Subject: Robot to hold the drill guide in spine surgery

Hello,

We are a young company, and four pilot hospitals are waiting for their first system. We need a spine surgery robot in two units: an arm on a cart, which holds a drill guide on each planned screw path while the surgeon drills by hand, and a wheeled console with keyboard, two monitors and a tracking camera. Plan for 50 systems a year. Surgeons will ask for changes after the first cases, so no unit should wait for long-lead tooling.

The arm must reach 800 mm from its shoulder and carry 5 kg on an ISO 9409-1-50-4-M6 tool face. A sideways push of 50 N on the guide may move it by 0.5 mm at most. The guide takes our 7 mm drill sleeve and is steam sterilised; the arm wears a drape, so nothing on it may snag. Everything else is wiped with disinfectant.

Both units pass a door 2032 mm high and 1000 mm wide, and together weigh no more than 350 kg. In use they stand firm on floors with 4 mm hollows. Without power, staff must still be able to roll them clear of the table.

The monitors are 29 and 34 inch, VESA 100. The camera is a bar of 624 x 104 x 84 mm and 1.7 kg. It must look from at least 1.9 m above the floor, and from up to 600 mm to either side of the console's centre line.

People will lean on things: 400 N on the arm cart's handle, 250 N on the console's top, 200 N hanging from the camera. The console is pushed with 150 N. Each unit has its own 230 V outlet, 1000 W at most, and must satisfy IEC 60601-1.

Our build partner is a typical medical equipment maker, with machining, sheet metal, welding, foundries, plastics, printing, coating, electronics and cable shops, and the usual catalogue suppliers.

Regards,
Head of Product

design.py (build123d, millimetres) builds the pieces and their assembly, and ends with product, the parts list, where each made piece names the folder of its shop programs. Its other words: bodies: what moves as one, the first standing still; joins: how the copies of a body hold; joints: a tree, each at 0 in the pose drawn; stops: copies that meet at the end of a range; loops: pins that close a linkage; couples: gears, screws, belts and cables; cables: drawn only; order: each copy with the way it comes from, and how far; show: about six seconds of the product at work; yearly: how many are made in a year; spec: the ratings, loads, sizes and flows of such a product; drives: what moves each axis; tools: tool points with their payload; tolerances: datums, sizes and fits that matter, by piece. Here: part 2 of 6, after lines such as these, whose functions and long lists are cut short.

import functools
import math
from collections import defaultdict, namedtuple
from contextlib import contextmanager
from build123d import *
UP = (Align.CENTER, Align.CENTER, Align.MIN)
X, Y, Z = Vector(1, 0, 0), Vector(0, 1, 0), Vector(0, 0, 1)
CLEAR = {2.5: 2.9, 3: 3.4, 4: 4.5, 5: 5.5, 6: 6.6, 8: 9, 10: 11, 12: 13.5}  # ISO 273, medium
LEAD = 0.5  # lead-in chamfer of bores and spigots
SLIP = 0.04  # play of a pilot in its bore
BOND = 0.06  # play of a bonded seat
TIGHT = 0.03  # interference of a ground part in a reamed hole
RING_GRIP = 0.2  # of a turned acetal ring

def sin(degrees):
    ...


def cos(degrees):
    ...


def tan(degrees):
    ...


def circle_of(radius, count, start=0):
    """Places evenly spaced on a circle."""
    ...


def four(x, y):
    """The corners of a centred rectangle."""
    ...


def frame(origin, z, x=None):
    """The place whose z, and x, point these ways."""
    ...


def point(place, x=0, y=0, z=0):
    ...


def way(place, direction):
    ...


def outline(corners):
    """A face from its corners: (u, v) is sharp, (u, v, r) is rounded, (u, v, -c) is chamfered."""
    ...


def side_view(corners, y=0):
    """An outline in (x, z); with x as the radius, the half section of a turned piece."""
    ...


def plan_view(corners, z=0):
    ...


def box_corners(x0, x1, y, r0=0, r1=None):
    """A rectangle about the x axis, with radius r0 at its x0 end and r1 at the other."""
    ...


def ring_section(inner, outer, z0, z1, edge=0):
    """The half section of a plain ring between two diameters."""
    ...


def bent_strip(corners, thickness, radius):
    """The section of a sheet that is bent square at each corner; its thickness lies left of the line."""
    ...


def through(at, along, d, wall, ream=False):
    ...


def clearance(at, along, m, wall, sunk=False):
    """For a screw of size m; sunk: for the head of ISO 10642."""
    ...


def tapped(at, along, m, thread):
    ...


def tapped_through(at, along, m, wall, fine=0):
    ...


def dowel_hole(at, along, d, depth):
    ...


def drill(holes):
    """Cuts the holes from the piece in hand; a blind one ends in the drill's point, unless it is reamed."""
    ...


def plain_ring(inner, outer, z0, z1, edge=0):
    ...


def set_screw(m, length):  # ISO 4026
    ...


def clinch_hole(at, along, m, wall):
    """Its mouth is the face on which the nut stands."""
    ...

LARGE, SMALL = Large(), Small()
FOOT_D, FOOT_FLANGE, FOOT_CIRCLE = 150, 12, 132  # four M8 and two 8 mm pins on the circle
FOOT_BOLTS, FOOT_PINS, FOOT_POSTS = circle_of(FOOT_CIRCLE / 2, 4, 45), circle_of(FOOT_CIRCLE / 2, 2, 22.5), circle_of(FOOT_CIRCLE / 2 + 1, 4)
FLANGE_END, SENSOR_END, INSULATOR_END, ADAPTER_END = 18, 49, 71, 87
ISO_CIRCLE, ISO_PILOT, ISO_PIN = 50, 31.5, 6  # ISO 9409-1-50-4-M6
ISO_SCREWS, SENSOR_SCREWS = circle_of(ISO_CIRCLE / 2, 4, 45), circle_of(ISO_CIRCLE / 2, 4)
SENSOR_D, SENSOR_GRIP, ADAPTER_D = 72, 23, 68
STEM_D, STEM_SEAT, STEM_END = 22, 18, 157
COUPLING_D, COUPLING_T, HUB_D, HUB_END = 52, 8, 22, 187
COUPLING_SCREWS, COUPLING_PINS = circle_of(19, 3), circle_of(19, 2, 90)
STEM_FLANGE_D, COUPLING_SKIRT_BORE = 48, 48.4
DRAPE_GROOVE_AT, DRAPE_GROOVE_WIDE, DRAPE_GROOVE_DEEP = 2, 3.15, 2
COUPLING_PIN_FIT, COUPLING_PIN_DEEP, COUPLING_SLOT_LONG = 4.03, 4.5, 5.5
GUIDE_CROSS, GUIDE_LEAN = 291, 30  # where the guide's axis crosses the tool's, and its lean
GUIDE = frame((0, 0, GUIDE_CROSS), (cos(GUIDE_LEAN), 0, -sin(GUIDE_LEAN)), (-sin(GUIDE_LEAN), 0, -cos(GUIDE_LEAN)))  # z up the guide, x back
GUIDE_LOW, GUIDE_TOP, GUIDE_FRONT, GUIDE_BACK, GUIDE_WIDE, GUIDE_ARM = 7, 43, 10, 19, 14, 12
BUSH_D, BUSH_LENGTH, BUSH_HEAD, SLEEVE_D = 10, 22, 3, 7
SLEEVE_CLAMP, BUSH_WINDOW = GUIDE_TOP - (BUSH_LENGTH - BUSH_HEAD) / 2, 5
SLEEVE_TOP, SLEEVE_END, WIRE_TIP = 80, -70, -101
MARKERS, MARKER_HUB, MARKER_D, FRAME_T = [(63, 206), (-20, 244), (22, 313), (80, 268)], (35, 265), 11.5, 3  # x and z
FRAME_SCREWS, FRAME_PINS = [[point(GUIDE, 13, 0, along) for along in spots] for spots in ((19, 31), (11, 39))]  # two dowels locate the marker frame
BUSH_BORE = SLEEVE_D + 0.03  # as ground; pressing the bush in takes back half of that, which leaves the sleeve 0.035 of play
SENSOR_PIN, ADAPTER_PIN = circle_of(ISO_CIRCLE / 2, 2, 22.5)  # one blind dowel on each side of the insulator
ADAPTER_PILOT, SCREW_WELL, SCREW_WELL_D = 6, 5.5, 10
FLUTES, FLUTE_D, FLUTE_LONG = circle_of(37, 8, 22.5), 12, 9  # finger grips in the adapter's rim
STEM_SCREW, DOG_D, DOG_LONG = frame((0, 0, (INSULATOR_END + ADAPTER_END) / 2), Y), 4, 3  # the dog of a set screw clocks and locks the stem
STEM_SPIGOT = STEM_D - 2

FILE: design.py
def tool_adapter_holes():
    holes = [dowel_hole((x, y, ADAPTER_END), -Z, SCREW_WELL_D, SCREW_WELL) for x, y in ISO_SCREWS]
    holes += [clearance((x, y, ADAPTER_END), -Z, 5, ADAPTER_END - INSULATOR_END) for x, y in ISO_SCREWS]
    return holes + [tapped_through(point(STEM_SCREW, z=ADAPTER_D / 2 - 1), way(STEM_SCREW, -Z), 6, (ADAPTER_D - STEM_D) / 2), dowel_hole((*ADAPTER_PIN, INSULATOR_END), Z, 4, 7)]


def turned_tool_adapter():
    pilot, outer, floor, low = (ISO_PILOT - SLIP) / 2, ADAPTER_D / 2 - 1, ADAPTER_END - STEM_SEAT, INSULATOR_END - ADAPTER_PILOT
    with BuildPart() as adapter:
        revolve(side_view([(0, low), (pilot, low, -LEAD), (pilot, INSULATOR_END), (outer, INSULATOR_END, -LEAD), (outer, ADAPTER_END, -1),
                           (STEM_SPIGOT / 2, ADAPTER_END, -LEAD), (STEM_SPIGOT / 2, floor), (0, floor)]), Axis.Z)
    return adapter.part


def make_tool_adapter():
    with BuildPart() as adapter:
        add(turned_tool_adapter())
        with Locations([(x, y, ADAPTER_END - FLUTE_LONG) for x, y in FLUTES]):
            Cylinder(FLUTE_D / 2, FLUTE_LONG, align=UP, mode=Mode.SUBTRACT)
        drill(tool_adapter_holes())
    return adapter.part


def dog_screw(m, length):  # ISO 4028
    with BuildPart() as screw:
        add(set_screw(m, length - DOG_LONG))
        revolve(ring_section(0, DOG_D - SLIP, -length, DOG_LONG - length), Axis.Z)
    return screw.part


def guide_stem_holes():
    return ([tapped_through((x, y, STEM_END), -Z, 5, COUPLING_T) for x, y in COUPLING_SCREWS] + [through((x, y, STEM_END), -Z, 4, COUPLING_T, ream=True) for x, y in COUPLING_PINS]
            + [dowel_hole(point(STEM_SCREW, z=STEM_SPIGOT / 2), way(STEM_SCREW, -Z), DOG_D, DOG_LONG + 1.5)])


def make_guide_stem():
    start, spigot = ADAPTER_END - STEM_SEAT + 1, (STEM_SPIGOT - BOND) / 2
    with BuildPart() as stem:
        revolve(side_view([(0, start), (spigot, start, -LEAD), (spigot, ADAPTER_END), (STEM_D / 2, ADAPTER_END), (STEM_D / 2, STEM_END - COUPLING_T, 4),
                           (STEM_FLANGE_D / 2, STEM_END - COUPLING_T, -LEAD), (STEM_FLANGE_D / 2, STEM_END, -LEAD), (0, STEM_END)]), Axis.Z)
        drill(guide_stem_holes())
    return stem.part


def coupling_holes():
    return [*(clearance((x, y, STEM_END), Z, 5, COUPLING_T) for x, y in COUPLING_SCREWS), dowel_hole((*COUPLING_PINS[0], STEM_END), Z, COUPLING_PIN_FIT, COUPLING_PIN_DEEP + 0.5)]


def coupling_slot():
    with BuildSketch(Plane.XY.offset(STEM_END)) as slot:
        with Locations(COUPLING_PINS[1]):
            SlotOverall(COUPLING_SLOT_LONG, COUPLING_PIN_FIT, rotation=90)
    return slot.sketch


def turned_coupling():
    rim, skirt, near = COUPLING_D / 2, STEM_END - COUPLING_T, STEM_END + DRAPE_GROOVE_AT
    groove = [(rim, near), (rim - DRAPE_GROOVE_DEEP, near), (rim - DRAPE_GROOVE_DEEP, near + DRAPE_GROOVE_WIDE), (rim, near + DRAPE_GROOVE_WIDE)]
    with BuildPart() as blank:
        revolve(side_view([(0, skirt), (rim, skirt, -LEAD), *groove, (rim, STEM_END + COUPLING_T, -1.5), (HUB_D / 2, STEM_END + COUPLING_T, 1.5), (HUB_D / 2, HUB_END, -1), (0, HUB_END)]), Axis.Z)
    return blank.part


def make_sterile_coupling():
    bore, skirt = COUPLING_SKIRT_BORE / 2, STEM_END - COUPLING_T
    with BuildPart() as coupling:
        add(turned_coupling())
        revolve(side_view([(0, skirt), (bore + LEAD, skirt), (bore, skirt + LEAD), (bore, STEM_END), (0, STEM_END)]), Axis.Z, mode=Mode.SUBTRACT)
        extrude(coupling_slot(), amount=COUPLING_PIN_DEEP, mode=Mode.SUBTRACT)
        drill(coupling_holes())
    return coupling.part


def guide_arm_holes():
    down = way(GUIDE, -Z)
    return ([dowel_hole(point(GUIDE, 0, 0, GUIDE_TOP), down, BUSH_D, BUSH_LENGTH + 1), through(point(GUIDE, 0, 0, GUIDE_LOW), -down, SLEEVE_D + 0.2, GUIDE_TOP - GUIDE_LOW - BUSH_LENGTH),
             tapped_through(point(GUIDE, -GUIDE_FRONT, 0, SLEEVE_CLAMP), way(GUIDE, X), 4, GUIDE_FRONT - BUSH_D / 2)]
            + [tapped((p.X, -GUIDE_WIDE / 2, p.Z), Y, 3, 6) for p in FRAME_SCREWS] + [dowel_hole((p.X, -GUIDE_WIDE / 2, p.Z), Y, 3, 6) for p in FRAME_PINS])


def guide_arm_blank():
    middle, half = (GUIDE_LOW + GUIDE_TOP) / 2, GUIDE_ARM / 2
    knee, shift = GUIDE_CROSS - middle / sin(GUIDE_LEAN), half * tan(GUIDE_LEAN / 2)
    head = [(GUIDE_BACK, middle + half, 6.5), (GUIDE_BACK, GUIDE_TOP, 2), (-GUIDE_FRONT, GUIDE_TOP, 2), (-GUIDE_FRONT, GUIDE_LOW, 2), (GUIDE_BACK, GUIDE_LOW, 2), (GUIDE_BACK, middle - half, 6.5)]
    head = [(point(GUIDE, back, 0, along).X, point(GUIDE, back, 0, along).Z, r) for back, along, r in head]
    with BuildPart() as arm:
        extrude(side_view([(-half, HUB_END), (half, HUB_END), (half, knee - shift, 60 - half), *head, (-half, knee + shift, 60 + half)]), amount=GUIDE_WIDE / 2, both=True)
    return arm.part


def make_guide_arm():
    with BuildPart() as arm:
        add(guide_arm_blank())
        drill(guide_arm_holes())
    return arm.part


def make_guide_bush(stock=0):
    """Hardened; stock: left in its bore and on its seat for grinding."""
    bore, outer = BUSH_BORE / 2 - stock, (BUSH_D + TIGHT) / 2 + stock
    with BuildPart() as bush:
        revolve(side_view([(bore, -BUSH_LENGTH), (outer, -BUSH_LENGTH, -LEAD - stock), (outer, 0), (GUIDE_WIDE / 2, 0), (GUIDE_WIDE / 2, BUSH_HEAD, -LEAD), (bore, BUSH_HEAD, -LEAD - stock)]), Axis.Z)
        drill([through((-outer, 0, SLEEVE_CLAMP - GUIDE_TOP), X, BUSH_WINDOW, outer / 2)])
    return bush.part


def make_drill_sleeve():
    """With its trocar wire in it."""
    shank, seat = (SLEEVE_D - 0.02) / 2, GUIDE_TOP + BUSH_HEAD
    with BuildPart() as sleeve:
        revolve(side_view([(0, WIRE_TIP), (1.25, WIRE_TIP + 4), (1.25, SLEEVE_END), (shank, SLEEVE_END + 22), (shank, seat), (6.5, seat, -1), (6.5, seat + 8, 2), (4, seat + 12, 2),
                           (4, SLEEVE_TOP - 8, 1), (8, SLEEVE_TOP - 6, 1), (8, SLEEVE_TOP, -1), (0, SLEEVE_TOP)]), Axis.Z)
    return sleeve.part


def marker_frame_holes():
    return ([clearance((p.X, p.Z, FRAME_T), -Z, 3, FRAME_T) for p in FRAME_SCREWS] + [through((p.X, p.Z, FRAME_T), -Z, 3, FRAME_T, ream=True) for p in FRAME_PINS]
            + [tapped_through((x, z, FRAME_T), -Z, 3, FRAME_T) for x, z in MARKERS])


def marker_frame_blank():
    """Lies flat: its x and y are the tool's x and z."""
    with BuildPart() as plate:
        with BuildSketch() as star:
            for end, wide in [*((m, 8) for m in MARKERS), ((FRAME_PINS[0].X, FRAME_PINS[0].Z), 12)]:
                SlotCenterPoint((Vector(*end) + Vector(*MARKER_HUB)) / 2, end, wide)
            low, high = [Vector(p.X, p.Z) for p in FRAME_PINS]
            SlotCenterPoint((low + high) / 2, high, 11)
            with Locations(MARKER_HUB):
                Circle(15)
        extrude(amount=FRAME_T)
    return plate.part


def make_marker_frame():
    with BuildPart() as plate:
        add(marker_frame_blank())
        drill(marker_frame_holes())
    return plate.part


def make_marker():
    """A retro-reflective sphere on its post."""
    with BuildPart() as marker:
        revolve(side_view([(0, -FRAME_T), (1.5, -FRAME_T), (1.5, 0), (3, 0), (3, 2), (2, 3), (2, 8), (0, 8)]), Axis.Z)
        with Locations((0, 0, 11)):
            Sphere(MARKER_D / 2)
    return marker.part


# ======================================================================================================
# The two carts. Each has its own frame: z up from the floor, and +x toward the one who pushes or uses it.
# ======================================================================================================

WHEEL_D, WHEEL_WIDE, WHEEL_GAP, TRAIL, CASTOR_X, CASTOR_STEM = 125, 28, 34, 31, 357, 24
BASE_Z, BASE_FLOOR, PAD_Z, BASE_WALL = 140, 153, 156, 9
RIM_LOW, RIM_HIGH = 208, 253  # the base's rim rises toward the user
OUTRIGGER_ROOT_X, OUTRIGGER_ROOT, OUTRIGGER_TIP, OUTRIGGER_HIGH, OUTRIGGER_LOW = 205, 52, 36, 200, 187
SKIRT_Z, SKIRT_T, SKIRT_BEND, SKIRT_RETURN, SKIRT_FLANGE, SKIRT_SCREW = 48, 1.5, 8, 34, 24, 16
SLOT_LONG, SLOT_HIGH, SLOT_PITCH, SLOT_ROWS = 61, 6, 81, [57 + 14 * k for k in range(6)]
FOOT_X, FOOT_IN, FLOOR_FOOT_D, FOOT_GAP, FOOT_PAD, FLOOR_FOOT_HIGH = 190, 47, 64, 20, 3, 58
# Each foot goes down until its own load cell reads 250 N. So all four bear on an uneven floor, and the castors stay on it as the wider base.
FOOT_TRAVEL = 25  # what is left beyond the gap is for hollows in the floor
ACTUATOR_D, ACTUATOR_LOW, ACTUATOR_TOP, ACTUATOR_EAR, ACTUATOR_ROD = 50, 54, 243, 31, 26
FAN, FAN_DEEP, FAN_PITCH, FAN_BORE, GUARD_T, FANS = 80, 25, 71.5, 76, 2, [(197, 41), (197, -41)]
POST, POST_WALL, POST_X, POST_Y, FLOOR_T, TOP_Z, TOP_T = 40, 3, 122, 112, 8, 640, 10  # welded frame
FRAME_Z, PLATE_Z = PAD_Z + FLOOR_T, TOP_Z + TOP_T
FRAME_BOLTS, BALLAST_BOLTS, BALLAST_T = four(65, POST_Y), four(100, 55), 25
SHELF_LEVELS, SHELF_T, SHELF_LONG, SHELF_FLANGE, SHELF_SCREW, UNIT_SCREWS = (278, 390, 516), 3, 300, 32, 21, four(80, 55)
POST_FACE, SHELF_PLAY, RUNNER = POST_Y - POST / 2, 3, (10, 12)  # a shelf slides in on two runners, and is screwed to the posts of one side only
SHELF_HALF = POST_FACE - SHELF_PLAY / 2
COVER_T, SEAM, COVER_DRAFT, BACK_CORNER, USER_CORNER, WRAP = 3, 0.4, 3, 45, 32, 42
BAND_DEEP, BAND_SLOPE, FRONT_BAND = 2, 18, (590, 640, 675)  # the sunk band that sweeps up each side; on the console it crosses the front, at these heights
BLOCK_LONG, BLOCK_WIDE, BLOCK_HIGH, BLOCK_SCREW, GLUE = 34, 36, 18, 23, 0.05  # bonded inside the covers
SIDE_BLOCKS = (-130, 130)
MAGNET_D, MAGNET_T, MAGNET_SUNK, MAGNET_Z = 20, 5, 2, 280  # hold the covers' lower edges on the frame
STAY_D, STAY_Y, STAY_LEVELS = 12, 104, (400, 600)  # carry the back covers, which come off first for service
# Air comes in through a filter at the top of each back cover, passes over the top plate and down past the shelves; the fans blow it out at the skirts
VENT_Z, FILTER, AIR_SLOTS = 708, (180, 100, 8), [(122, -80), (122, 80)]
VENTS = [(y, VENT_Z + 16 * (k - 2.5)) for y in (-45, 45) for k in range(6)]
DECK_HIGH, DECK_LOW, DECK_KNEE, DECK_SLOPE, DECK_RIM, DECK_DRAFT = 797, 711, -25, 21, 31, 2
DECK_FOOT = DECK_KNEE + (DECK_HIGH - DECK_LOW) / tan(DECK_SLOPE)
WORKTOP_LOW, WORKTOP_HIGH, WORKTOP_FRONT = 786, 836, 345


def between(rows, z, column):
    """A column of the rows at the height z, on straight lines."""
    low, high = next((a, b) for a, b in zip(rows, rows[1:]) if z <= b[0])
    return low[column] + (high[column] - low[column]) * (z - low[0]) / (high[0] - low[0])

class ArmCart:
    name, place = "Cart", Location()
    half, track, seam = 160, 196, -186
    rows = [(150, -262, 267), (300, -262, 267), (509, -257, 254), (606, -255, 269), (700, -253, 247), (850, -250, 247)]  # z, back, user's end
    smooth, cover_top, skirt = False, DECK_HIGH - DECK_RIM - 2 * SEAM, (-250, 250)
    end_slots, end_blocks, plate_ends, window = 3, (-70, 70), (-246, 240), (-110, 22)
    band = [(-190, 398, 3), (-120, 402, 150), (190, 522, 100), (400, 522, 3), (400, 598, 3), (190, 598, 100), (0, 521, 900)]


class Console:
    name, place = "Console", Location((-1278, -908, 0), (0, 0, -45))
    half, track, seam = 204, 296, -228
    rows = [(z, -304, 258 - 27 * sin(min(max(z - 300, 0) / 260, 1) * 90) ** 2 + 12 * sin(min(max(z - 560, 0) / 290, 1) * 90) ** 2) for z in range(150, 851, 35)]  # dished front
    smooth, cover_top, skirt = True, WORKTOP_LOW - 2 * SEAM, (-246, 246)
    end_slots, end_blocks, plate_ends, window = 4, (-100, 100), (-295, 222), (-90, 65)
    band = [(-215, 462, 3), (0, 551, 900), (140, FRONT_BAND[0], 350), (400, FRONT_BAND[0], 3), (400, FRONT_BAND[2], 3), (115, FRONT_BAND[2], 350), (-50, 618, 350)]


CART, CONSOLE = ArmCart(), Console()
ARM_X, MOUNT_Z, MAST_X = -146, 757, -250


def cabinet_plan(c, back, user, inset):
    """The cabinet from above. The covers' returns lean in by their draft."""
    side, lean = c.half - inset, tan(COVER_DRAFT)
    left = [(back + inset, (c.seam - back) * lean - side, BACK_CORNER - inset), (c.seam, -side, 0), (user - inset - WRAP * lean, -side, USER_CORNER - inset), (user - inset, WRAP - c.half, 0)]
    return [*left, *[(x, -y, r) for x, y, r in left[::-1]]]


@functools.cache
def cabinet(c, inset):
    with BuildPart() as body:
        loft([plan_view(cabinet_plan(c, back, user, inset), z) for z, back, user in c.rows], ruled=not c.smooth)
    return body.part


@functools.cache
def skin(c, inset):
    """The cabinet, with the band sunk in it."""
    floor, out = inset + BAND_DEEP, BAND_DEEP + 1
    with BuildPart() as body:
        add(cabinet(c, inset))
        for side in (1, -1):
            mouth = offset(side_view(c.band, side * (c.half - floor + out)), out / tan(BAND_SLOPE), mode=Mode.PRIVATE).face()
            loft([side_view(c.band, side * (c.half - floor)), mouth], ruled=True, mode=Mode.SUBTRACT)
        if c is CONSOLE:
            low, middle, high = [(between(c.rows, z, 2) - floor, z) for z in FRONT_BAND]
            lips = [(x + 2 * out, z + k * 2 * out / tan(BAND_SLOPE)) for k, (x, z) in ((1, high), (-1, low))]
            extrude(side_view([low, middle, high, *lips]), amount=c.half, both=True, mode=Mode.SUBTRACT)
    return body.part


def rim_line(c, lift=0):
    """The top of the base, from the back to the user's end."""
    return [(-400, RIM_LOW + lift), (c.seam, RIM_LOW + lift), (c.rows[0][2] - WRAP, RIM_HIGH + lift), (400, RIM_HIGH + lift)]


def deck_line(drop):
    """The top of the arm cart's deck, or a line that far under it."""
    shift = drop * tan(DECK_SLOPE / 2)
    return [(400, DECK_LOW - drop), (DECK_FOOT - shift, DECK_LOW - drop, 80 + drop), (DECK_KNEE - shift, DECK_HIGH - drop, 100 - drop), (-400, DECK_HIGH - drop)]


# ---- Cast base


def castor_spots(c):
    return four(CASTOR_X, c.track)


def foot_spots(c):
    return four(FOOT_X, c.half - FOOT_IN)


def outrigger_places(c):
    """Each at its root, with x toward the castor; and their length."""
    along = Vector(CASTOR_X - OUTRIGGER_ROOT_X, c.track - c.half + OUTRIGGER_ROOT)
    return [frame((sx * OUTRIGGER_ROOT_X, sy * (c.half - OUTRIGGER_ROOT), 0), Z, (sx * along.X, sy * along.Y, 0)) for sx, sy in four(1, 1)], along.length


def outrigger(length, low):
    def plan(z):
        inset = (z - BASE_Z) * tan(2)
        with BuildSketch(Plane.XY.offset(z)) as hull:
            Polygon((0, inset - OUTRIGGER_ROOT), (length + nose * (OUTRIGGER_TIP - inset), -wide * (OUTRIGGER_TIP - inset)), (length + nose * (OUTRIGGER_TIP - inset), wide * (OUTRIGGER_TIP - inset)),
                    (0, OUTRIGGER_ROOT - inset), align=None)
            with Locations((length, 0)):
                Circle(OUTRIGGER_TIP - inset)
        return hull.sketch

    nose = (OUTRIGGER_ROOT - OUTRIGGER_TIP) / length
    wide = math.sqrt(1 - nose**2)
    with BuildPart() as arm:
        loft([plan(low), plan(OUTRIGGER_HIGH + 5)], ruled=True)
        split(bisect_by=Plane((0, 0, OUTRIGGER_HIGH), z_dir=(OUTRIGGER_HIGH - OUTRIGGER_LOW, 0, length + OUTRIGGER_TIP)), keep=Keep.BOTTOM)
        fillet([e for e in arm.faces().sort_by(Axis.Z)[-1].edges() if e.center().X > 1], 4)
    return arm.part


def outrigger_pocket(length, low):
    """Cored from below."""
    with BuildPart() as pocket:
        loft([plan_view(box_corners(88 + k, length - 26 - k, 29 - k, 14 - k), z) for z, k in ((low, 0), (OUTRIGGER_LOW - 8, 2))], ruled=True)
    return pocket.part


def base_pads(c):
    """Machined seats on the base's floor."""
    with BuildSketch() as pads:
        with Locations((0, POST_Y - 2), (0, 2 - POST_Y)):
            RectangleRounded(2 * POST_X + POST, 46, 12)
        with Locations(foot_spots(c)):
            RectangleRounded(2 * ACTUATOR_EAR + 16, ACTUATOR_D + 6, 16)
        with Locations((FANS[0][0], 0)):
            RectangleRounded(FAN + 4, 2 * FANS[0][1] + FAN + 4, 10)
        if c is CONSOLE:
            with Locations((MAST_X, 0)):
                Circle(38)
    return pads.sketch


@functools.cache
def base_casting(c, stock=0):
    """A tub with four outriggers; stock: left on its pads for machining."""
    low, (_, back, user) = BASE_Z, c.rows[0]
    places, length = outrigger_places(c)
    with BuildPart() as base:
        loft([plan_view(cabinet_plan(c, back, user, (z - RIM_HIGH) * tan(1) + 0.5), z) for z in (low, RIM_HIGH + 5)], ruled=True)
        extrude(side_view([*rim_line(c), (400, 300), (-400, 300)]), amount=400, both=True, mode=Mode.SUBTRACT)
        arm = outrigger(length, low)
        add([place * arm for place in places])
        loft([plan_view(cabinet_plan(c, back, user, BASE_WALL + (RIM_HIGH - z) * tan(1.5)), z) for z in (BASE_FLOOR, RIM_HIGH + 10)], ruled=True, mode=Mode.SUBTRACT)
        extrude(Pos(0, 0, BASE_FLOOR) * base_pads(c), amount=PAD_Z - BASE_FLOOR + stock)
        with Locations([(x, y, low) for x, y in FANS]):
            Cone(FAN_BORE / 2 - 0.6, FAN_BORE / 2, PAD_Z + stock - low, align=UP, mode=Mode.SUBTRACT)
    return base.part


def skirt_screws(c):
    return [tuple(point(place, x, SKIRT_SCREW))[:2] for places, xs in zip(skirt_places(c), (SIDE_SKIRT_SCREWS, END_SKIRT_SCREWS)) for place in places for x in xs]


def base_holes(c):
    def floor(spots, m):
        return [tapped_through((x, y, BASE_Z), Z, m, PAD_Z - BASE_Z) for x, y in spots]

    return ([tapped((x, y, BASE_Z), Z, 12, CASTOR_STEM + 3) for x, y in castor_spots(c)] + floor(FRAME_BOLTS, 10) + floor(BALLAST_BOLTS, 10)
            + floor([(x + k * ACTUATOR_EAR, y) for x, y in foot_spots(c) for k in (1, -1)], 6) + floor(fan_screws(), 4)
            + floor([(MAST_X + x, y) for x, y in COLLAR_SCREWS if c is CONSOLE], 6) + [tapped((x, y, BASE_Z), Z, 4, 8.2) for x, y in skirt_screws(c)]
            + [tapped((PANEL_FOOT, y, RIM_HIGH), -Z, 4, 9.2) for y in PANEL_SCREWS if c is CART])


def fan_screws():
    return [(x + k * FAN_PITCH / 2, y - k * math.copysign(FAN_PITCH / 2, y)) for x, y in FANS for k in (1, -1)]


def base(c):
    places, length = outrigger_places(c)
    with BuildPart() as part:
        add(base_casting(c))
        pocket = outrigger_pocket(length, BASE_Z - 4)
        add([place * pocket for place in places], mode=Mode.SUBTRACT)
        with Locations([(x, y, BASE_Z) for x, y in foot_spots(c)]):
            Cylinder(ACTUATOR_D / 2 + 0.3, PAD_Z - BASE_Z, align=UP, mode=Mode.SUBTRACT)
        drill(base_holes(c))
    return part.part


def make_cart_base():
    return base(CART)


def make_console_base():
    return base(CONSOLE)


# ---- Vented skirts: each stands in its x-z plane, with its flange toward +y


def skirt(length, columns, screws, returns):
    flat = length / 2 - (SKIRT_BEND + SKIRT_T + 4 if returns else 0)
    with BuildPart() as part:
        top = BASE_Z - SKIRT_T - 2.5
        if returns:
            extrude(plan_view(bent_strip([(-length / 2, SKIRT_RETURN), (-length / 2, 0), (length / 2, 0), (length / 2, SKIRT_RETURN)], SKIRT_T, SKIRT_BEND), SKIRT_Z), amount=top - SKIRT_Z)
        section = Plane.YZ * outline(bent_strip([(SKIRT_FLANGE, BASE_Z), (0, BASE_Z), (0, SKIRT_Z)], SKIRT_T, SKIRT_T))
        extrude(section, amount=flat - (90 if returns else 0), both=True)
        with BuildSketch(Plane.XZ):
            with Locations([((k - (columns - 1) / 2) * SLOT_PITCH, z) for k in range(columns) for z in SLOT_ROWS]):
                SlotOverall(SLOT_LONG, SLOT_HIGH)
        extrude(amount=-SKIRT_T, mode=Mode.SUBTRACT)
        drill([clearance((x, SKIRT_SCREW, BASE_Z), -Z, 4, SKIRT_T) for x in screws])
    return part.part


def side_skirt(c):
    back, user = c.skirt
    return skirt(user - back, 5, SIDE_SKIRT_SCREWS, True)


def end_skirt(c):
    return skirt(2 * (c.half - SKIRT_RETURN - SEAM), c.end_slots, END_SKIRT_SCREWS, False)


SIDE_SKIRT_SCREWS, END_SKIRT_SCREWS = (-115, 0, 115), (-92, 92)


def make_cart_side_skirt():
    return side_skirt(CART)


def make_cart_end_skirt():
    return end_skirt(CART)


def make_console_side_skirt():
    return side_skirt(CONSOLE)


def make_console_end_skirt():
    return end_skirt(CONSOLE)


def skirt_places(c):
    back, user = c.skirt
    middle = (back + user) / 2
    return [Pos(middle, -c.half), Pos(middle, c.half) * Rot(0, 0, 180)], [Pos(back, 0) * Rot(0, 0, -90), Pos(user, 0) * Rot(0, 0, 90)]


# ---- Castors, floor feet and their actuators

AXLE = Vector(TRAIL, 0, WHEEL_D / 2 - BASE_Z)  # from the face that seats on the base
CASTOR_PIN, WHEEL_CORE, CASTOR_AXLE = 22, 108, 14


def make_castor_stem():
    with BuildPart() as stem:
        revolve(side_view([(0, -44), (CASTOR_PIN / 2, -44), (CASTOR_PIN / 2, -4), (27, -4), (27, 0, -1), (6, 0), (6, CASTOR_STEM, -1), (0, CASTOR_STEM)]), Axis.Z)
    return stem.part


def make_castor_hood():
    with BuildPart() as hood:
        revolve(side_view([(0, -62), (29, -62, 8), (29, -4.2, 2), (0, -4.2)]), Axis.Z)
        with Locations(frame(AXLE, Y)):
            Cylinder(WHEEL_D / 2 + 1, 2 * WHEEL_D, mode=Mode.SUBTRACT)
        spine = [(-24, -10), (TRAIL + 22, -10, 40), (TRAIL + 62, AXLE.Z + 40, 30), (TRAIL + 62, AXLE.Z + 16, 6), (TRAIL + 16, AXLE.Z - 20, 14), (TRAIL - 14, AXLE.Z - 20, 14), (-24, -58, 10)]
        extrude(side_view(spine), amount=WHEEL_GAP / 2 - 0.3, both=True)
        extrude(side_view([(TRAIL + 44, -36), (TRAIL + 80, -31, 2), (TRAIL + 80, -25, 2), (TRAIL + 44, -27)]), amount=12, both=True)  # brake pedal
        extrude(side_view([(TRAIL + 28, -26), (TRAIL + 38, -26), (TRAIL + 40, -11), (TRAIL + 50, -10, 1), (TRAIL + 50, -5, 1), (TRAIL + 22, -5, 1), (TRAIL + 22, -10, 1), (TRAIL + 30, -11)]), amount=12, both=True)  # release
        revolve(ring_section(0, CASTOR_PIN + 0.2, -44.2, 0), Axis.Z, mode=Mode.SUBTRACT)
        with Locations(frame(AXLE, Y)):
            Cylinder(CASTOR_AXLE / 2 + 0.1, WHEEL_GAP + 2, mode=Mode.SUBTRACT)
    return hood.part


def make_castor_wheels():
    """Both wheel discs on their axle, along z."""
    inner, outer = WHEEL_GAP / 2, WHEEL_GAP / 2 + WHEEL_WIDE
    half = [(CASTOR_AXLE / 2, inner, 0), (WHEEL_CORE / 2, inner, 0), (WHEEL_CORE / 2, outer, 1.5), (WHEEL_CORE / 2 - 6, outer, 0), (WHEEL_CORE / 2 - 7, outer - 1, 0), (WHEEL_CORE / 2 - 8, outer, 0), (0, outer + 1, 0)]
    with BuildPart() as wheels:
        revolve(side_view([*half, *[(r, -z, edge) for r, z, edge in half[::-1]]]), Axis.Z)
    return wheels.part


def make_castor_tyre():
    with BuildPart() as tyre:
        revolve(side_view([(WHEEL_CORE / 2, 0), (WHEEL_D / 2, 0, 6), (WHEEL_D / 2, WHEEL_WIDE - 1.5, 6), (WHEEL_CORE / 2, WHEEL_WIDE - 1.5)]), Axis.Z)
    return tyre.part


FOOT_Z = FOOT_GAP + FOOT_PAD  # the foot's underside, raised
FOOT_FLOOR = 22


def make_actuator_case():
    """Motor, self-locking screw, release clutch, load cell and end switches in one tube."""
    with BuildPart() as case:
        revolve(side_view([(ACTUATOR_ROD / 2 + 0.1, ACTUATOR_LOW), (ACTUATOR_D / 2, ACTUATOR_LOW, -1), (ACTUATOR_D / 2, ACTUATOR_TOP, 4), (0, ACTUATOR_TOP), (0, 130), (ACTUATOR_ROD / 2 + 0.1, 130)]), Axis.Z)
        with BuildSketch(Plane.XY.offset(PAD_Z)):
            SlotOverall(2 * ACTUATOR_EAR + 14, ACTUATOR_D + 2)
            with GridLocations(2 * ACTUATOR_EAR, 0, 2, 1):
                Circle(CLEAR[6] / 2, mode=Mode.SUBTRACT)
        extrude(amount=8)
    return case.part


def make_actuator_rod():
    seat = FOOT_Z + FOOT_FLOOR
    with BuildPart() as rod:
        revolve(side_view([(0, seat - 12), (6, seat - 12, -1), (6, seat), (ACTUATOR_ROD / 2, seat), (ACTUATOR_ROD / 2, 129.5), (0, 129.5)]), Axis.Z)
    return rod.part


def floor_foot_holes():
    return [tapped_through((0, 0, 0), Z, 12, FOOT_FLOOR)]


def make_floor_foot():
    with BuildPart() as foot:
        revolve(side_view([(0, 0), (FLOOR_FOOT_D / 2, 0, -1.5), (FLOOR_FOOT_D / 2, FLOOR_FOOT_HIGH, -LEAD), (ACTUATOR_D / 2 + 0.5, FLOOR_FOOT_HIGH, -1), (ACTUATOR_D / 2 + 0.5, FOOT_FLOOR), (0, FOOT_FLOOR)]), Axis.Z)
        drill(floor_foot_holes())
    return foot.part


def make_foot_pad():
    return plain_ring(0, FLOOR_FOOT_D - 4, 0, FOOT_PAD)


# ---- Frame, shelves and ballast

SMALL_UNIT_SCREWS = [(0, 72), (0, -72)]
PILLARS = [(ARM_X + x, y) for x, y in four(40, 40)]
PILLAR_D, ARM_PLATE_D, ARM_PLATE_T = 28, 160, 20
DECK_PILLARS, WORKTOP_PILLARS, THIN_PILLAR_D = [(ARM_X + x, y) for x, y in four(60, 82)], [(x, y) for x in (-190, 170) for y in (-130, 130)], 20
SUPPLY_X, SUPPLY_SCREWS = 40, 118
OUTLET_AT, OUTLET_EAR = (-60, -118), 32  # the camera's lead ends here, on terminals
OUTLET_SCREWS = [(OUTLET_AT[0], OUTLET_AT[1] + k * OUTLET_EAR) for k in (1, -1)]
HANDLE_BOLTS, PANEL_SCREWS, PANEL_X, PANEL_T, PANEL_FOOT = (146, 176), (-45, 45), 219, 2, 262
PANEL_TOP_SCREW = PANEL_X - 17
MAST_D, MAST_WALL, COLLAR_D, COLLAR_HIGH, COLLAR_SCREWS = 55, 3, 80, 35, circle_of(34, 3)
MAST_BORE = MAST_D + 0.6  # of what slides over the mast: room for the tube's tolerance and its powder coat


def plate(face, thickness, holes):
    """A cut plate; its tapped holes are drilled afterwards."""
    with BuildPart() as part:
        extrude(face, amount=thickness, dir=Z)
        drill(holes)
    return part.part


def floor_plate_holes():
    return [clearance((x, y, FLOOR_T), -Z, 10, FLOOR_T) for x, y in FRAME_BOLTS] + [tapped_through((x, y, FLOOR_T), -Z, 5, FLOOR_T) for x, y in [*SMALL_UNIT_SCREWS, *RELAY_SCREWS, EARTH_STUD]]


EARTH_STUD = (-20, -POST_Y)  # earth points are masked from the powder, 14 across, and take toothed washers
RELAY_EAR = 45
RELAY_SCREWS = [(RELAY_EAR, POST_Y), (-RELAY_EAR, POST_Y)]


def make_floor_plate():
    return plate(outline(box_corners(-POST_X - POST / 2 - 7, POST_X + POST / 2 + 7, POST_Y + POST / 2 + 7, 8)), FLOOR_T, floor_plate_holes())


def post_holes():
    """A shelf's screw passes the outer wall, at +y, and clamps the inner one."""
    return [through((0, k * POST / 2, z - SHELF_SCREW - FRAME_Z), -k * Y, d, POST_WALL) for z in SHELF_LEVELS for k, d in ((1, 10), (-1, CLEAR[6]))]


def make_frame_post():
    with BuildPart() as post:
        with BuildSketch():
            RectangleRounded(POST, POST, 2 * POST_WALL)
            RectangleRounded(POST - 2 * POST_WALL, POST - 2 * POST_WALL, POST_WALL, mode=Mode.SUBTRACT)
        extrude(amount=TOP_Z - FRAME_Z)
        drill(post_holes())
    return post.part


def make_shelf_runner():
    with BuildPart() as runner:
        Box(2 * POST_X + POST, *RUNNER)
    return runner.part


def block_places(c):
    """Where the blocks lie on the top plate: on the cover's inner face, with x pointing in."""
    middle = PLATE_Z + BLOCK_HIGH / 2
    end = between(c.rows, middle, 2)

    def wall(x):
        return COVER_T + BAND_DEEP * outline(c.band).is_inside((x, middle))

    sides = [[frame((x, side * (c.half - wall(x) - GLUE), PLATE_Z), Z, (0, -side, 0)) for x in SIDE_BLOCKS] for side in (-1, 1)]
    user = [frame((end - wall(end) - 2 * GLUE, y, PLATE_Z), Z, -X) for y in c.end_blocks]
    return [*sides, user]


def top_plate_holes(c):
    def down(spots, m, kind):
        return [kind((x, y, TOP_T), -Z, m, TOP_T) for x, y in spots]

    holes = down([tuple(point(place, BLOCK_SCREW))[:2] for places in block_places(c) for place in places], 5, tapped_through)
    if c is CONSOLE:
        return holes + down(WORKTOP_PILLARS, 8, clearance) + down([(MAST_X + x, y) for x, y in COLLAR_SCREWS], 6, tapped_through) + down([(SUPPLY_X + x, y) for x, y in SMALL_UNIT_SCREWS] + OUTLET_SCREWS, 5, tapped_through)
    return (holes + down(PILLARS, 10, clearance) + down(DECK_PILLARS, 8, clearance) + down([(SUPPLY_X, k * SUPPLY_SCREWS) for k in (1, -1)], 5, tapped_through)
            + down([(x, 0) for x in HANDLE_BOLTS], 10, tapped_through) + down([(PANEL_TOP_SCREW, y) for y in PANEL_SCREWS], 4, clearance))


def cable_window(c, inset=0):
    x, half = c.window
    return outline(box_corners(x - 60 + inset, x + 60 - inset, half - inset, 10 - inset))


def edge_trim(c):
    """Lines the cables' window."""
    with BuildPart() as trim:
        extrude(cable_window(c), amount=TOP_T)
        extrude(Pos(0, 0, TOP_T) * cable_window(c, -3), amount=1.5)
        extrude(cable_window(c, 1.5), amount=2 * TOP_T, mode=Mode.SUBTRACT)
    return trim.part


def top_plate(c):
    with BuildSketch() as face:
        add(outline(box_corners(*c.plate_ends, c.half - 9, BACK_CORNER)))
        add(cable_window(c), mode=Mode.SUBTRACT)
        if c is CONSOLE:
            with Locations((MAST_X, 0)):
                Circle(MAST_D / 2 + 1, mode=Mode.SUBTRACT)
        else:
            with Locations(AIR_SLOTS):  # behind the power supply, so that the air has to pass it
                SlotOverall(100, 26, rotation=90, mode=Mode.SUBTRACT)
    return plate(face.sketch, TOP_T, top_plate_holes(c))


def make_cart_top_plate():
    return top_plate(CART)


def make_console_top_plate():
    return top_plate(CONSOLE)


def shelf_holes():
    return [clinch_hole((x, SHELF_HALF - SHELF_T, -SHELF_SCREW), Y, 5, SHELF_T) for x in (POST_X, -POST_X)]


def shelf_blank():
    with BuildPart() as shelf:
        extrude(Plane.YZ * outline(bent_strip([(SHELF_HALF, -SHELF_FLANGE), (SHELF_HALF, 0), (-SHELF_HALF, 0), (-SHELF_HALF, -SHELF_FLANGE)], SHELF_T, SHELF_T)), amount=SHELF_LONG / 2, both=True)
        drill([clearance((x, y, 0), -Z, 5, SHELF_T) for x, y in UNIT_SCREWS])
    return shelf.part


def make_shelf():
    with BuildPart() as shelf:
        add(shelf_blank())
        drill(shelf_holes())
    return shelf.part


def make_ballast():
    with BuildPart() as ballast:
        with BuildSketch():
            RectangleRounded(290, 230, 20)
        extrude(amount=BALLAST_T)
        drill([clearance((x, y, BALLAST_T), -Z, 10, BALLAST_T) for x, y in BALLAST_BOLTS])
    return ballast.part


def pillar_holes(length, lower, upper):
    return [tapped((0, 0, z), along, m, 2.2 * m) for z, along, m in ((0, Z, lower), (length, -Z, upper)) if m]


def pillar(d, length, lower, upper):
    with BuildPart() as part:
        revolve(ring_section(0, d, 0, length, LEAD), Axis.Z)
        drill(pillar_holes(length, lower, upper))
    return part.part


ARM_PILLAR = (MOUNT_Z - ARM_PLATE_T - PLATE_Z, 10, 8)  # length, lower thread, upper thread
DECK_PILLAR = (DECK_HIGH - COVER_T - PLATE_Z, 8, 5)
WORKTOP_PLATE_T = 4
WORKTOP_PLATE_Z = WORKTOP_HIGH - COVER_T - WORKTOP_PLATE_T
WORKTOP_PILLAR = (WORKTOP_PLATE_Z - PLATE_Z, 8, 5)


def make_arm_pillar():
    return pillar(PILLAR_D, *ARM_PILLAR)


def make_deck_pillar():
    return pillar(THIN_PILLAR_D, *DECK_PILLAR)


def make_worktop_pillar():
    return pillar(THIN_PILLAR_D, *WORKTOP_PILLAR)


def stay_place(c, y, z):
    """On the back cover's inner face, with z square to it and pointing out."""
    lean = between(c.rows, z + 0.5, 1) - between(c.rows, z - 0.5, 1)
    return frame((between(c.rows, z, 1) + COVER_T, y, z), (-1, 0, lean), Y)


def stay_length(c, z):
    """The weld takes up what is left to the post."""
    return math.floor(10 * (-stay_place(c, 0, z).position.X - POST_X - POST / 2)) / 10


def make_cart_lower_stay():
    return pillar(STAY_D, stay_length(CART, STAY_LEVELS[0]), 0, 5)


def make_cart_upper_stay():
    return pillar(STAY_D, stay_length(CART, STAY_LEVELS[1]), 0, 5)


def make_console_stay():
    return pillar(STAY_D, stay_length(CONSOLE, STAY_LEVELS[0]), 0, 5)


FOOT_TURN = 45  # the foot's bolts lie between the pillars' screws


def arm_plate_holes():
    def turned(spots):
        return [tuple(point(Rot(0, 0, FOOT_TURN), x, y))[:2] for x, y in spots]

    return ([clearance((x - ARM_X, y, ARM_PLATE_T), -Z, 8, ARM_PLATE_T, sunk=True) for x, y in PILLARS] + [tapped_through((x, y, ARM_PLATE_T), -Z, 8, ARM_PLATE_T) for x, y in turned(FOOT_BOLTS)]
            + [through((x, y, ARM_PLATE_T), -Z, 8, ARM_PLATE_T, ream=True) for x, y in turned(FOOT_PINS)])


def make_arm_plate():
    with BuildPart() as disc:
        revolve(ring_section(40, ARM_PLATE_D, 0, ARM_PLATE_T, 1), Axis.Z)
        drill(arm_plate_holes())
    return disc.part


# ---- Formed covers, each where it stands on its cart


def shell(c, *windows):
    """What lies of the cabinet's wall inside all these prisms."""
    with BuildPart() as cover:
        add(skin(c, 0))
        for window in windows:
            add(window, mode=Mode.INTERSECT)
        add(skin(c, COVER_T), mode=Mode.SUBTRACT)
    return cover.part


def prism(corners, y0, y1):
    return Solid.extrude(side_view(corners, y0), (0, y1 - y0, 0))


def room(x0, x1, y0, y1, z0, z1):
    return Solid.make_box(x1 - x0, y1 - y0, z1 - z0, Plane((x0, y0, z0)))


def side_cover(c, side):
    top = deck_line(DECK_RIM + 2 * SEAM) if c is CART else [(400, c.cover_top), (-400, c.cover_top)]
    near, far = sorted((side * (c.half - WRAP + SEAM), side * 300))
    return shell(c, prism([*rim_line(c, 2 * SEAM), *top], -400, 400), room(c.seam + SEAM, 390, near, far, 160, 840))


def back_cover_blank(c):
    return shell(c, room(-400, c.seam - SEAM, -300, 300, RIM_LOW + 2 * SEAM, c.cover_top))


# The console's inlet, breaker and release knob sit on a steel panel of the frame, behind a window of the rear cover, so that no lead ties that cover
MAINS_PANEL_X, MAINS_PANEL_HALF, MAINS_PANEL_ENDS, MAINS_PANEL_LAP = CONSOLE.rows[0][1] + COVER_T + 0.5, 42, (222, 388), 5  # its face, half its width, its lower and upper edge
MAINS_STAYS, CONSOLE_INLET, CONSOLE_BREAKER, CONSOLE_RELEASE, CONSOLE_EARTH = [(0, 240), (0, 370)], (0, 267), (0, 303), (0, 341), (26, 345)  # across from the stays, and z
MAINS_PANEL = frame((MAINS_PANEL_X, -STAY_Y, 0), -X, -Y)


def mains_panel_outline(inset=0):
    low, top = MAINS_PANEL_ENDS
    return outline([(k * (MAINS_PANEL_HALF - inset), z, 11 - inset) for k, z in ((-1, low + inset), (1, low + inset), (1, top - inset), (-1, top - inset))])


def mains_panel_holes():
    return [clinch_hole((u + k * INLET_SCREWS, v, -PANEL_T), Z, 3, PANEL_T) for u, v in (CONSOLE_INLET, CONSOLE_BREAKER) for k in (1, -1)]


def mains_panel_blank():
    with BuildSketch() as face:
        add(mains_panel_outline())
        add(mains_openings([CONSOLE_INLET, CONSOLE_BREAKER]), mode=Mode.SUBTRACT)
        with Locations(CONSOLE_RELEASE):
            Circle(16.5 / 2, mode=Mode.SUBTRACT)
    return plate(Pos(0, 0, -PANEL_T) * face.sketch, PANEL_T, [clearance((u, v, 0), -Z, 5, PANEL_T) for u, v in (*MAINS_STAYS, CONSOLE_EARTH)])


def make_mains_panel():
    with BuildPart() as panel:
        add(mains_panel_blank())
        drill(mains_panel_holes())
    return panel.part


MAINS_STAY_LENGTH = -MAINS_PANEL_X - PANEL_T - POST_X - POST / 2


def make_panel_stay():
    return pillar(STAY_D, MAINS_STAY_LENGTH, 0, 5)


def mains_window():
    return MAINS_PANEL * mains_panel_outline(MAINS_PANEL_LAP)


def vents():
    with BuildSketch() as slots:
        with Locations(VENTS):
            SlotOverall(70, 7)
    return slots.sketch


def make_air_filter():
    with BuildPart() as mat:
        Box(*FILTER, align=(Align.CENTER, Align.CENTER, Align.MAX))
    return mat.part


def back_screw_places(c):
    return [stay_place(c, y, z) * Pos(0, 0, COVER_T) for z in STAY_LEVELS for y in (-STAY_Y, STAY_Y)]


def back_cover(c):
    with BuildPart() as cover:
        add(back_cover_blank(c))
        with BuildSketch(Plane.YZ.offset(c.seam - 20)):
            add(vents())
        extrude(amount=-100, mode=Mode.SUBTRACT)
        if c is CONSOLE:
            extrude(mains_window(), amount=2 * COVER_T, dir=-X, mode=Mode.SUBTRACT)
        drill([through(point(place, z=1), way(place, -Z), CLEAR[6], COVER_T + 2) for place in back_screw_places(c)])
    return cover.part


def make_cart_left_cover():
    return side_cover(CART, -1)


def make_cart_right_cover():
    return side_cover(CART, 1)


def make_cart_front_cover():
    return back_cover(CART)


RECESS_TOP, HANDLE_WIDE, HANDLE_THICK = 511, 34, 24


def cart_rear_cover_blank():
    half = CART.half - WRAP - SEAM
    return shell(CART, room(200, 400, -half, half, RECESS_TOP, DECK_LOW - DECK_RIM - 2 * SEAM))


def handle_notch():
    with BuildSketch(Plane.YZ.offset(200)) as notch:
        with Locations((0, PLATE_Z - 2)):
            RectangleRounded(HANDLE_WIDE + 4, 40, 4, align=(Align.CENTER, Align.MIN))
    return notch.sketch


def make_cart_rear_cover():
    with BuildPart() as cover:
        add(cart_rear_cover_blank())
        extrude(handle_notch(), amount=100, mode=Mode.SUBTRACT)
    return cover.part


def make_console_left_cover():
    return side_cover(CONSOLE, -1)


def make_console_right_cover():
    return side_cover(CONSOLE, 1)


def make_console_rear_cover():
    return back_cover(CONSOLE)


def make_console_front_cover():
    half = CONSOLE.half - WRAP - SEAM
    return shell(CONSOLE, room(200, 400, -half, half, RIM_HIGH + 2 * SEAM, CONSOLE.cover_top))


def cover_block(lean):
    """Bonded to a cover and screwed on the top plate; lean: how far the cover comes in with each millimetre of height."""
    with BuildPart() as block:
        extrude(side_view([(-lean * BLOCK_HIGH / 2, 0, 1.5 * (lean > 0.1)), (BLOCK_LONG, 0), (BLOCK_LONG, 8, -1), (12, 8, 2), (12, BLOCK_HIGH, -1), (lean * BLOCK_HIGH / 2, BLOCK_HIGH)]), amount=BLOCK_WIDE / 2, both=True)
        drill([through((BLOCK_SCREW, 0, 8), -Z, 6.5, 8)])
    return block.part


def lean_of(c, column):
    return (between(c.rows, PLATE_Z + BLOCK_HIGH, column) - between(c.rows, PLATE_Z, column)) / BLOCK_HIGH


def make_cover_block():
    return cover_block(0)


def make_cart_rear_block():
    return cover_block(-lean_of(CART, 2))


def make_console_front_block():
    return cover_block(-lean_of(CONSOLE, 2))


def magnet_seat(c):
    """From a side cover to its magnet."""
    return c.half - COVER_T - GLUE - POST_Y - POST / 2 - MAGNET_T


FRONT_MAGNET_SEAT = CONSOLE.rows[0][2] - COVER_T - 2 * GLUE - POST_X - POST / 2 - MAGNET_T


def magnet_post(seat):
    pocket, rim = MAGNET_D / 2 + 0.2, seat + MAGNET_SUNK
    with BuildPart() as post:
        revolve(side_view([(0, 0), (20, 0), (15, rim), (pocket, rim), (pocket, seat), (0, seat)]), Axis.Z)
    return post.part


def make_cart_magnet_post():
    return magnet_post(magnet_seat(CART))


def make_console_magnet_post():
    return magnet_post(magnet_seat(CONSOLE))


def make_front_magnet_post():
    return magnet_post(FRONT_MAGNET_SEAT)

# ---- Top of the arm cart

DECK_ENDS, DECK_EDGE, DECK_HOLE = (-252, 250), 7, 164
PANEL_LONG, PANEL_WIDE, PANEL_BEZEL, PANEL_DEEP = 178, 216, 10, 14  # touch panel
CAP_ENDS, CAP_HALF, CAP_TOP, CAP_T, CAP_POST = (-250, 20), 112, 836, 3, 60
RING_D, RING_T = 164, 7


def on_slope(x, y):
    return frame((x, y, DECK_HIGH - (x - DECK_KNEE) * tan(DECK_SLOPE)), (sin(DECK_SLOPE), 0, cos(DECK_SLOPE)), (cos(DECK_SLOPE), 0, -sin(DECK_SLOPE)))


TOUCH_PANEL, CART_STOP = on_slope(102, 0), on_slope(4, 126)
STOP_GUARD_D, STOP_GUARD_HIGH, STOP_GUARD_WALL, STOP_GUARD_FLOOR, STOP_GUARD_GAP = 40, 17, 2.5, 1.5, 24  # two cheeks, over which the button stands proud


@functools.cache
def deck_body(inset):
    def plan(z):
        lean = inset + (z - DECK_HIGH + DECK_RIM) * tan(DECK_DRAFT)
        return plan_view(box_corners(DECK_ENDS[0] + lean, DECK_ENDS[1] - lean, CART.half + 1 - lean, BACK_CORNER - lean, USER_CORNER + 3 - lean), z)

    with BuildPart() as body:
        loft([plan(DECK_LOW - DECK_RIM - 15), plan(DECK_HIGH + 5)], ruled=True)
        add(prism([*deck_line(inset), (-400, 600), (400, 600)], -300, 300), mode=Mode.INTERSECT)
        fillet([e for e in body.edges() if e.bounding_box().min.Z > DECK_LOW - 10 and abs(e.center().Y) + max(0, abs(e.center().X) - 200) * 9 > 100], DECK_EDGE - inset)
    return body.part


def deck_holes():
    return [clearance((x, y, DECK_HIGH + 1), -Z, 5, COVER_T + 2) for x, y in DECK_PILLARS] + [through(point(CART_STOP, z=1), way(CART_STOP, -Z), 16.5, COVER_T + 2)]


def deck_window():
    with BuildSketch() as window:
        with Locations((TOUCH_PANEL.position.X - 2, 0)):
            RectangleRounded(150, PANEL_WIDE - PANEL_BEZEL - 6, 9)
    return window.sketch


def deck_trimmed():
    with BuildPart() as deck:
        add(deck_body(0))
        add(deck_body(COVER_T), mode=Mode.SUBTRACT)
        add(prism([*deck_line(DECK_RIM), (-400, 600), (400, 600)], -300, 300), mode=Mode.SUBTRACT)
        with BuildSketch(Plane.XY.offset(DECK_LOW - 20)):
            with Locations((ARM_X, 0)):
                Circle(DECK_HOLE / 2)
            add(deck_window())
        extrude(amount=DECK_HIGH, mode=Mode.SUBTRACT)
    return deck.part


def make_deck():
    with BuildPart() as deck:
        add(deck_trimmed())
        drill(deck_holes())
    return deck.part


def make_deck_collar():
    # Bonded round the arm's hole, under the top cap: what is spilt on the deck runs off outside it
    return plain_ring(DECK_HOLE, DECK_HOLE + 10, 0, 15)


def make_touch_panel():
    with BuildPart() as panel:
        with BuildSketch():
            RectangleRounded(PANEL_LONG, PANEL_WIDE, 9)
        extrude(amount=2.5)
        chamfer(panel.edges().group_by(Axis.Z)[-1], 1)
        with BuildSketch():
            RectangleRounded(PANEL_LONG - 3 * PANEL_BEZEL, PANEL_WIDE - 2 * PANEL_BEZEL, 8)
        extrude(amount=-PANEL_DEEP)
    return panel.part


def cap_posts():
    return [tuple(point(Pos(ARM_X, 0) * Rot(0, 0, FOOT_TURN), x, y))[:2] for x, y in FOOT_POSTS]


def make_top_cap():
    def plan(inset, z):
        return plan_view(box_corners(CAP_ENDS[0] + inset, CAP_ENDS[1] - inset, CAP_HALF - inset, 62 - inset, 80 - inset), z)

    posts = MOUNT_Z + FOOT_FLANGE + CAP_POST
    with BuildPart() as part:
        loft([plan(0, DECK_HIGH + 0.3), plan(3, CAP_TOP)], ruled=True)
        fillet(part.edges().group_by(Axis.Z)[-1], 9)
        with BuildPart() as plinth:  # closes the gap over the deck's slope
            extrude(plan(8, DECK_HIGH + 1), amount=-25)
            add(prism([*deck_line(-0.3), (-400, 600), (400, 600)], -300, 300), mode=Mode.SUBTRACT)
        loft([plan(11, DECK_HIGH - 30), plan(11, DECK_HIGH + 3), plan(CAP_T + 1, DECK_HIGH + 11), plan(CAP_T + 2, posts - 6), plan(12, posts)], ruled=True, mode=Mode.SUBTRACT)
        with BuildSketch(Plane.XY.offset(CAP_TOP)):  # a shallow tray behind the arm
            add(outline(box_corners(ARM_X, CAP_ENDS[1] - 16, CAP_HALF - 16, 0, 64)))
            with Locations((ARM_X, 0)):
                Circle(RING_D / 2 + 6, mode=Mode.SUBTRACT)
        extrude(amount=-4, mode=Mode.SUBTRACT)
        with Locations((ARM_X, 0, DECK_HIGH)):
            Cylinder(LARGE.branch / 2 + 1, 50, align=UP, mode=Mode.SUBTRACT)
        drill([clearance((x, y, CAP_TOP), -Z, 4, CAP_TOP - posts, sunk=True) for x, y in cap_posts()])
    return part.part


def make_blue_ring():
    bore = (LARGE.branch - RING_GRIP) / 2
    with BuildPart() as ring:
        revolve(side_view([(bore, 0, -LEAD), (RING_D / 2, 0, -LEAD), (RING_D / 2, RING_T, 3), (bore, RING_T, -LEAD)]), Axis.Z)
    return ring.part


HANDLE_TOP, HANDLE_RISE, HANDLE_BEND, HANDLE_START = Vector(443, 0, 841), 54, 170, 130
BAR_HALF, BAR_SAG, BAR_MIDDLE, BAR_END = 150, 40, 44, 30
BAR_BEAD_R, BAR_BEAD_HIGH = 5, 1  # a bead round its middle
HANDLE_BAR = frame(HANDLE_TOP, (-sin(HANDLE_RISE), 0, cos(HANDLE_RISE)), (cos(HANDLE_RISE), 0, sin(HANDLE_RISE)))


HANDLE_NECK, HANDLE_EDGE = 56, 6
HANDLE_KNEE = Vector(HANDLE_TOP.X - (HANDLE_TOP.Z - PLATE_Z - HANDLE_THICK / 2) / tan(HANDLE_RISE), 0, PLATE_Z + HANDLE_THICK / 2)
HANDLE_ENDS = Vector(HANDLE_START, 0, HANDLE_KNEE.Z), point(HANDLE_BAR, -HANDLE_NECK)


def make_handle_stem():
    with BuildPart() as stem:
        with BuildLine() as path:
            FilletPolyline(HANDLE_ENDS[0], HANDLE_KNEE, HANDLE_ENDS[1], radius=HANDLE_BEND)
        with BuildSketch(Plane(HANDLE_ENDS[0], x_dir=Y, z_dir=X)):
            RectangleRounded(HANDLE_WIDE, HANDLE_THICK, HANDLE_EDGE)
        sweep(path=path.wire())
        drill([clearance((x, 0, PLATE_Z), Z, 10, HANDLE_THICK) for x in HANDLE_BOLTS])
    return stem.part


def make_handle_bar():
    """Along y, thickest in the middle, with its ends swept toward -x."""
    sections = []
    for k in range(-8, 9):
        along = sin(k * 90 / 8.25)
        y = BAR_HALF * along
        tip = math.sqrt(1 - (max(abs(y) - BAR_HALF + BAR_END / 2, 0) / (BAR_END / 2)) ** 2)
        radius = (BAR_END + (BAR_MIDDLE - BAR_END) * cos(90 * along) ** 1.5) / 2 * tip
        sections.append(Face(Wire.make_circle(radius, Plane((-BAR_SAG * along**2, y, 0), x_dir=Z, z_dir=(-2 * BAR_SAG * along / BAR_HALF, 1, 0)))))
    with BuildPart() as bar:
        loft(sections)
        loft([Plane.YZ.offset(x) * Face(Wire.make_ellipse(wide / 2, thick / 2)) for x, wide, thick in ((-HANDLE_NECK, 44, 32), (-32, 50, 33), (-4, 84, 37))])  # the neck
        Torus(BAR_MIDDLE / 2 + BAR_BEAD_HIGH - BAR_BEAD_R, BAR_BEAD_R, rotation=(90, 0, 180))
    return bar.part


# ---- The recess in the arm cart's rear

# Floor, cheeks and roof close it to within a seam of the covers, so that the fans draw their air through the filter.
RECESS_HALF = CART.half - WRAP - SEAM
PANEL_HALF, PANEL_LIP, PANEL_FOOT_END = RECESS_HALF - 2 * PANEL_T - 1, 30, PANEL_FOOT + 5.5
PANEL_CORNER, PANEL_CORNER_TOP = PANEL_X + 3 * PANEL_T, RIM_HIGH + 2 * PANEL_T + 1  # where the relief between floor and cheek ends
FLOOR_HALF, CHEEK_LOW, CHEEK_TOP = RECESS_HALF - PANEL_T - SEAM, RIM_HIGH + 0.5, RECESS_TOP + PANEL_T
CHEEK_EDGE = [(CART.rows[k][2] - COVER_T - 0.5, z) for k, z in ((1, CHEEK_LOW), (1, CART.rows[1][0]), (2, CART.rows[2][0]), (2, CHEEK_TOP))]  # x and z, along the side covers
INLET, BREAKER, INLET_SCREWS = (-60, 292), (-60, 338), 20  # y and z
PANEL_BUTTON, PEDAL_SOCKET, LINK_SOCKET = (5, 340), (65, 340), (0, 292)
HOLDER_X, HOLDER_Z, HOLDER_SCREWS = 267, 372, [(y, z) for y in (-80, 80) for z in (400, 455)]
PEDAL_WIDE, PEDAL_HIGH, PEDAL_THICK, SWITCH_HEAD = 73, 98, 30, 30
SWITCH_HALF = 1.5 * PEDAL_WIDE + 2
PANEL_EARTH, CLAW_T = (-95, 315), 6
CLAW_WIDE, CLAW_RISE, SIDE_CLAW_WIDE, SIDE_CLAW_LIP = 24, 30, 40, 22  # their tips are round
PLUG_D, PLUG_OUT, PLUG_ELBOW, PLUG_RISE = 18, 28, 19, 24  # the foot switch's angled plug stays in the recess, and draws out under the holder
PANEL_RELEASE = (65, 292)  # a pull on this knob frees all four feet without power, and the cart rolls away from the table


def on_panel(y, z):
    return frame((PANEL_X + PANEL_T, y, z), X, Y)


def connector_panel_holes():
    return ([clinch_hole((PANEL_TOP_SCREW, y, TOP_Z - PANEL_T), Z, 4, PANEL_T) for y in PANEL_SCREWS] + [clinch_hole((PANEL_X, y, z), X, 4, PANEL_T) for y, z in HOLDER_SCREWS]
            + [clinch_hole((PANEL_X, y + k * INLET_SCREWS, z), X, 3, PANEL_T) for y, z in (INLET, BREAKER) for k in (1, -1)])


def mains_openings(spots):
    with BuildSketch() as holes:
        with Locations(spots):
            RectangleRounded(29, 21, 2.1)
    return holes.sketch


def panel_openings():
    with BuildSketch() as holes:
        add(mains_openings([INLET, BREAKER]))
        with Locations([PANEL_BUTTON, PEDAL_SOCKET, LINK_SOCKET, PANEL_RELEASE]):
            Circle(16.5 / 2)
    return holes.sketch


def connector_panel_blank():
    front, foot = PANEL_X + PANEL_T, RIM_HIGH + PANEL_T
    with BuildPart() as panel:
        extrude(side_view(bent_strip([(PANEL_FOOT_END, foot), (front, foot), (front, TOP_Z), (PANEL_X - PANEL_LIP, TOP_Z)], PANEL_T, PANEL_T)), amount=PANEL_HALF, both=True)
        add(room(PANEL_CORNER, PANEL_FOOT_END, -FLOOR_HALF, FLOOR_HALF, RIM_HIGH, foot))
        bends = [(PANEL_CORNER, RECESS_HALF), (PANEL_X, RECESS_HALF), (PANEL_X, -RECESS_HALF), (PANEL_CORNER, -RECESS_HALF)]
        extrude(plan_view(bent_strip(bends, PANEL_T, PANEL_T), PANEL_CORNER_TOP), amount=CHEEK_TOP - PANEL_CORNER_TOP)
        for y in (-RECESS_HALF, RECESS_HALF - PANEL_T):
            add(prism([(PANEL_CORNER, CHEEK_LOW), *CHEEK_EDGE, (PANEL_CORNER, CHEEK_TOP)], y, y + PANEL_T))
        extrude(Plane.YZ.offset(PANEL_X) * panel_openings(), amount=PANEL_T, dir=X, mode=Mode.SUBTRACT)
        drill([clearance((PANEL_FOOT, y, RIM_HIGH), Z, 4, PANEL_T) for y in PANEL_SCREWS])
    return panel.part


def make_connector_panel():
    with BuildPart() as panel:
        add(connector_panel_blank())
        drill([*connector_panel_holes(), clearance((PANEL_X, *PANEL_EARTH), X, 5, PANEL_T)])
    return panel.part


def make_recess_roof():
    # Welded in between the panel's cheeks
    return plate(outline(box_corners(PANEL_X + PANEL_T, CHEEK_EDGE[-1][0], RECESS_HALF - PANEL_T - 0.1, PANEL_T + 0.5, 0)), PANEL_T, [])
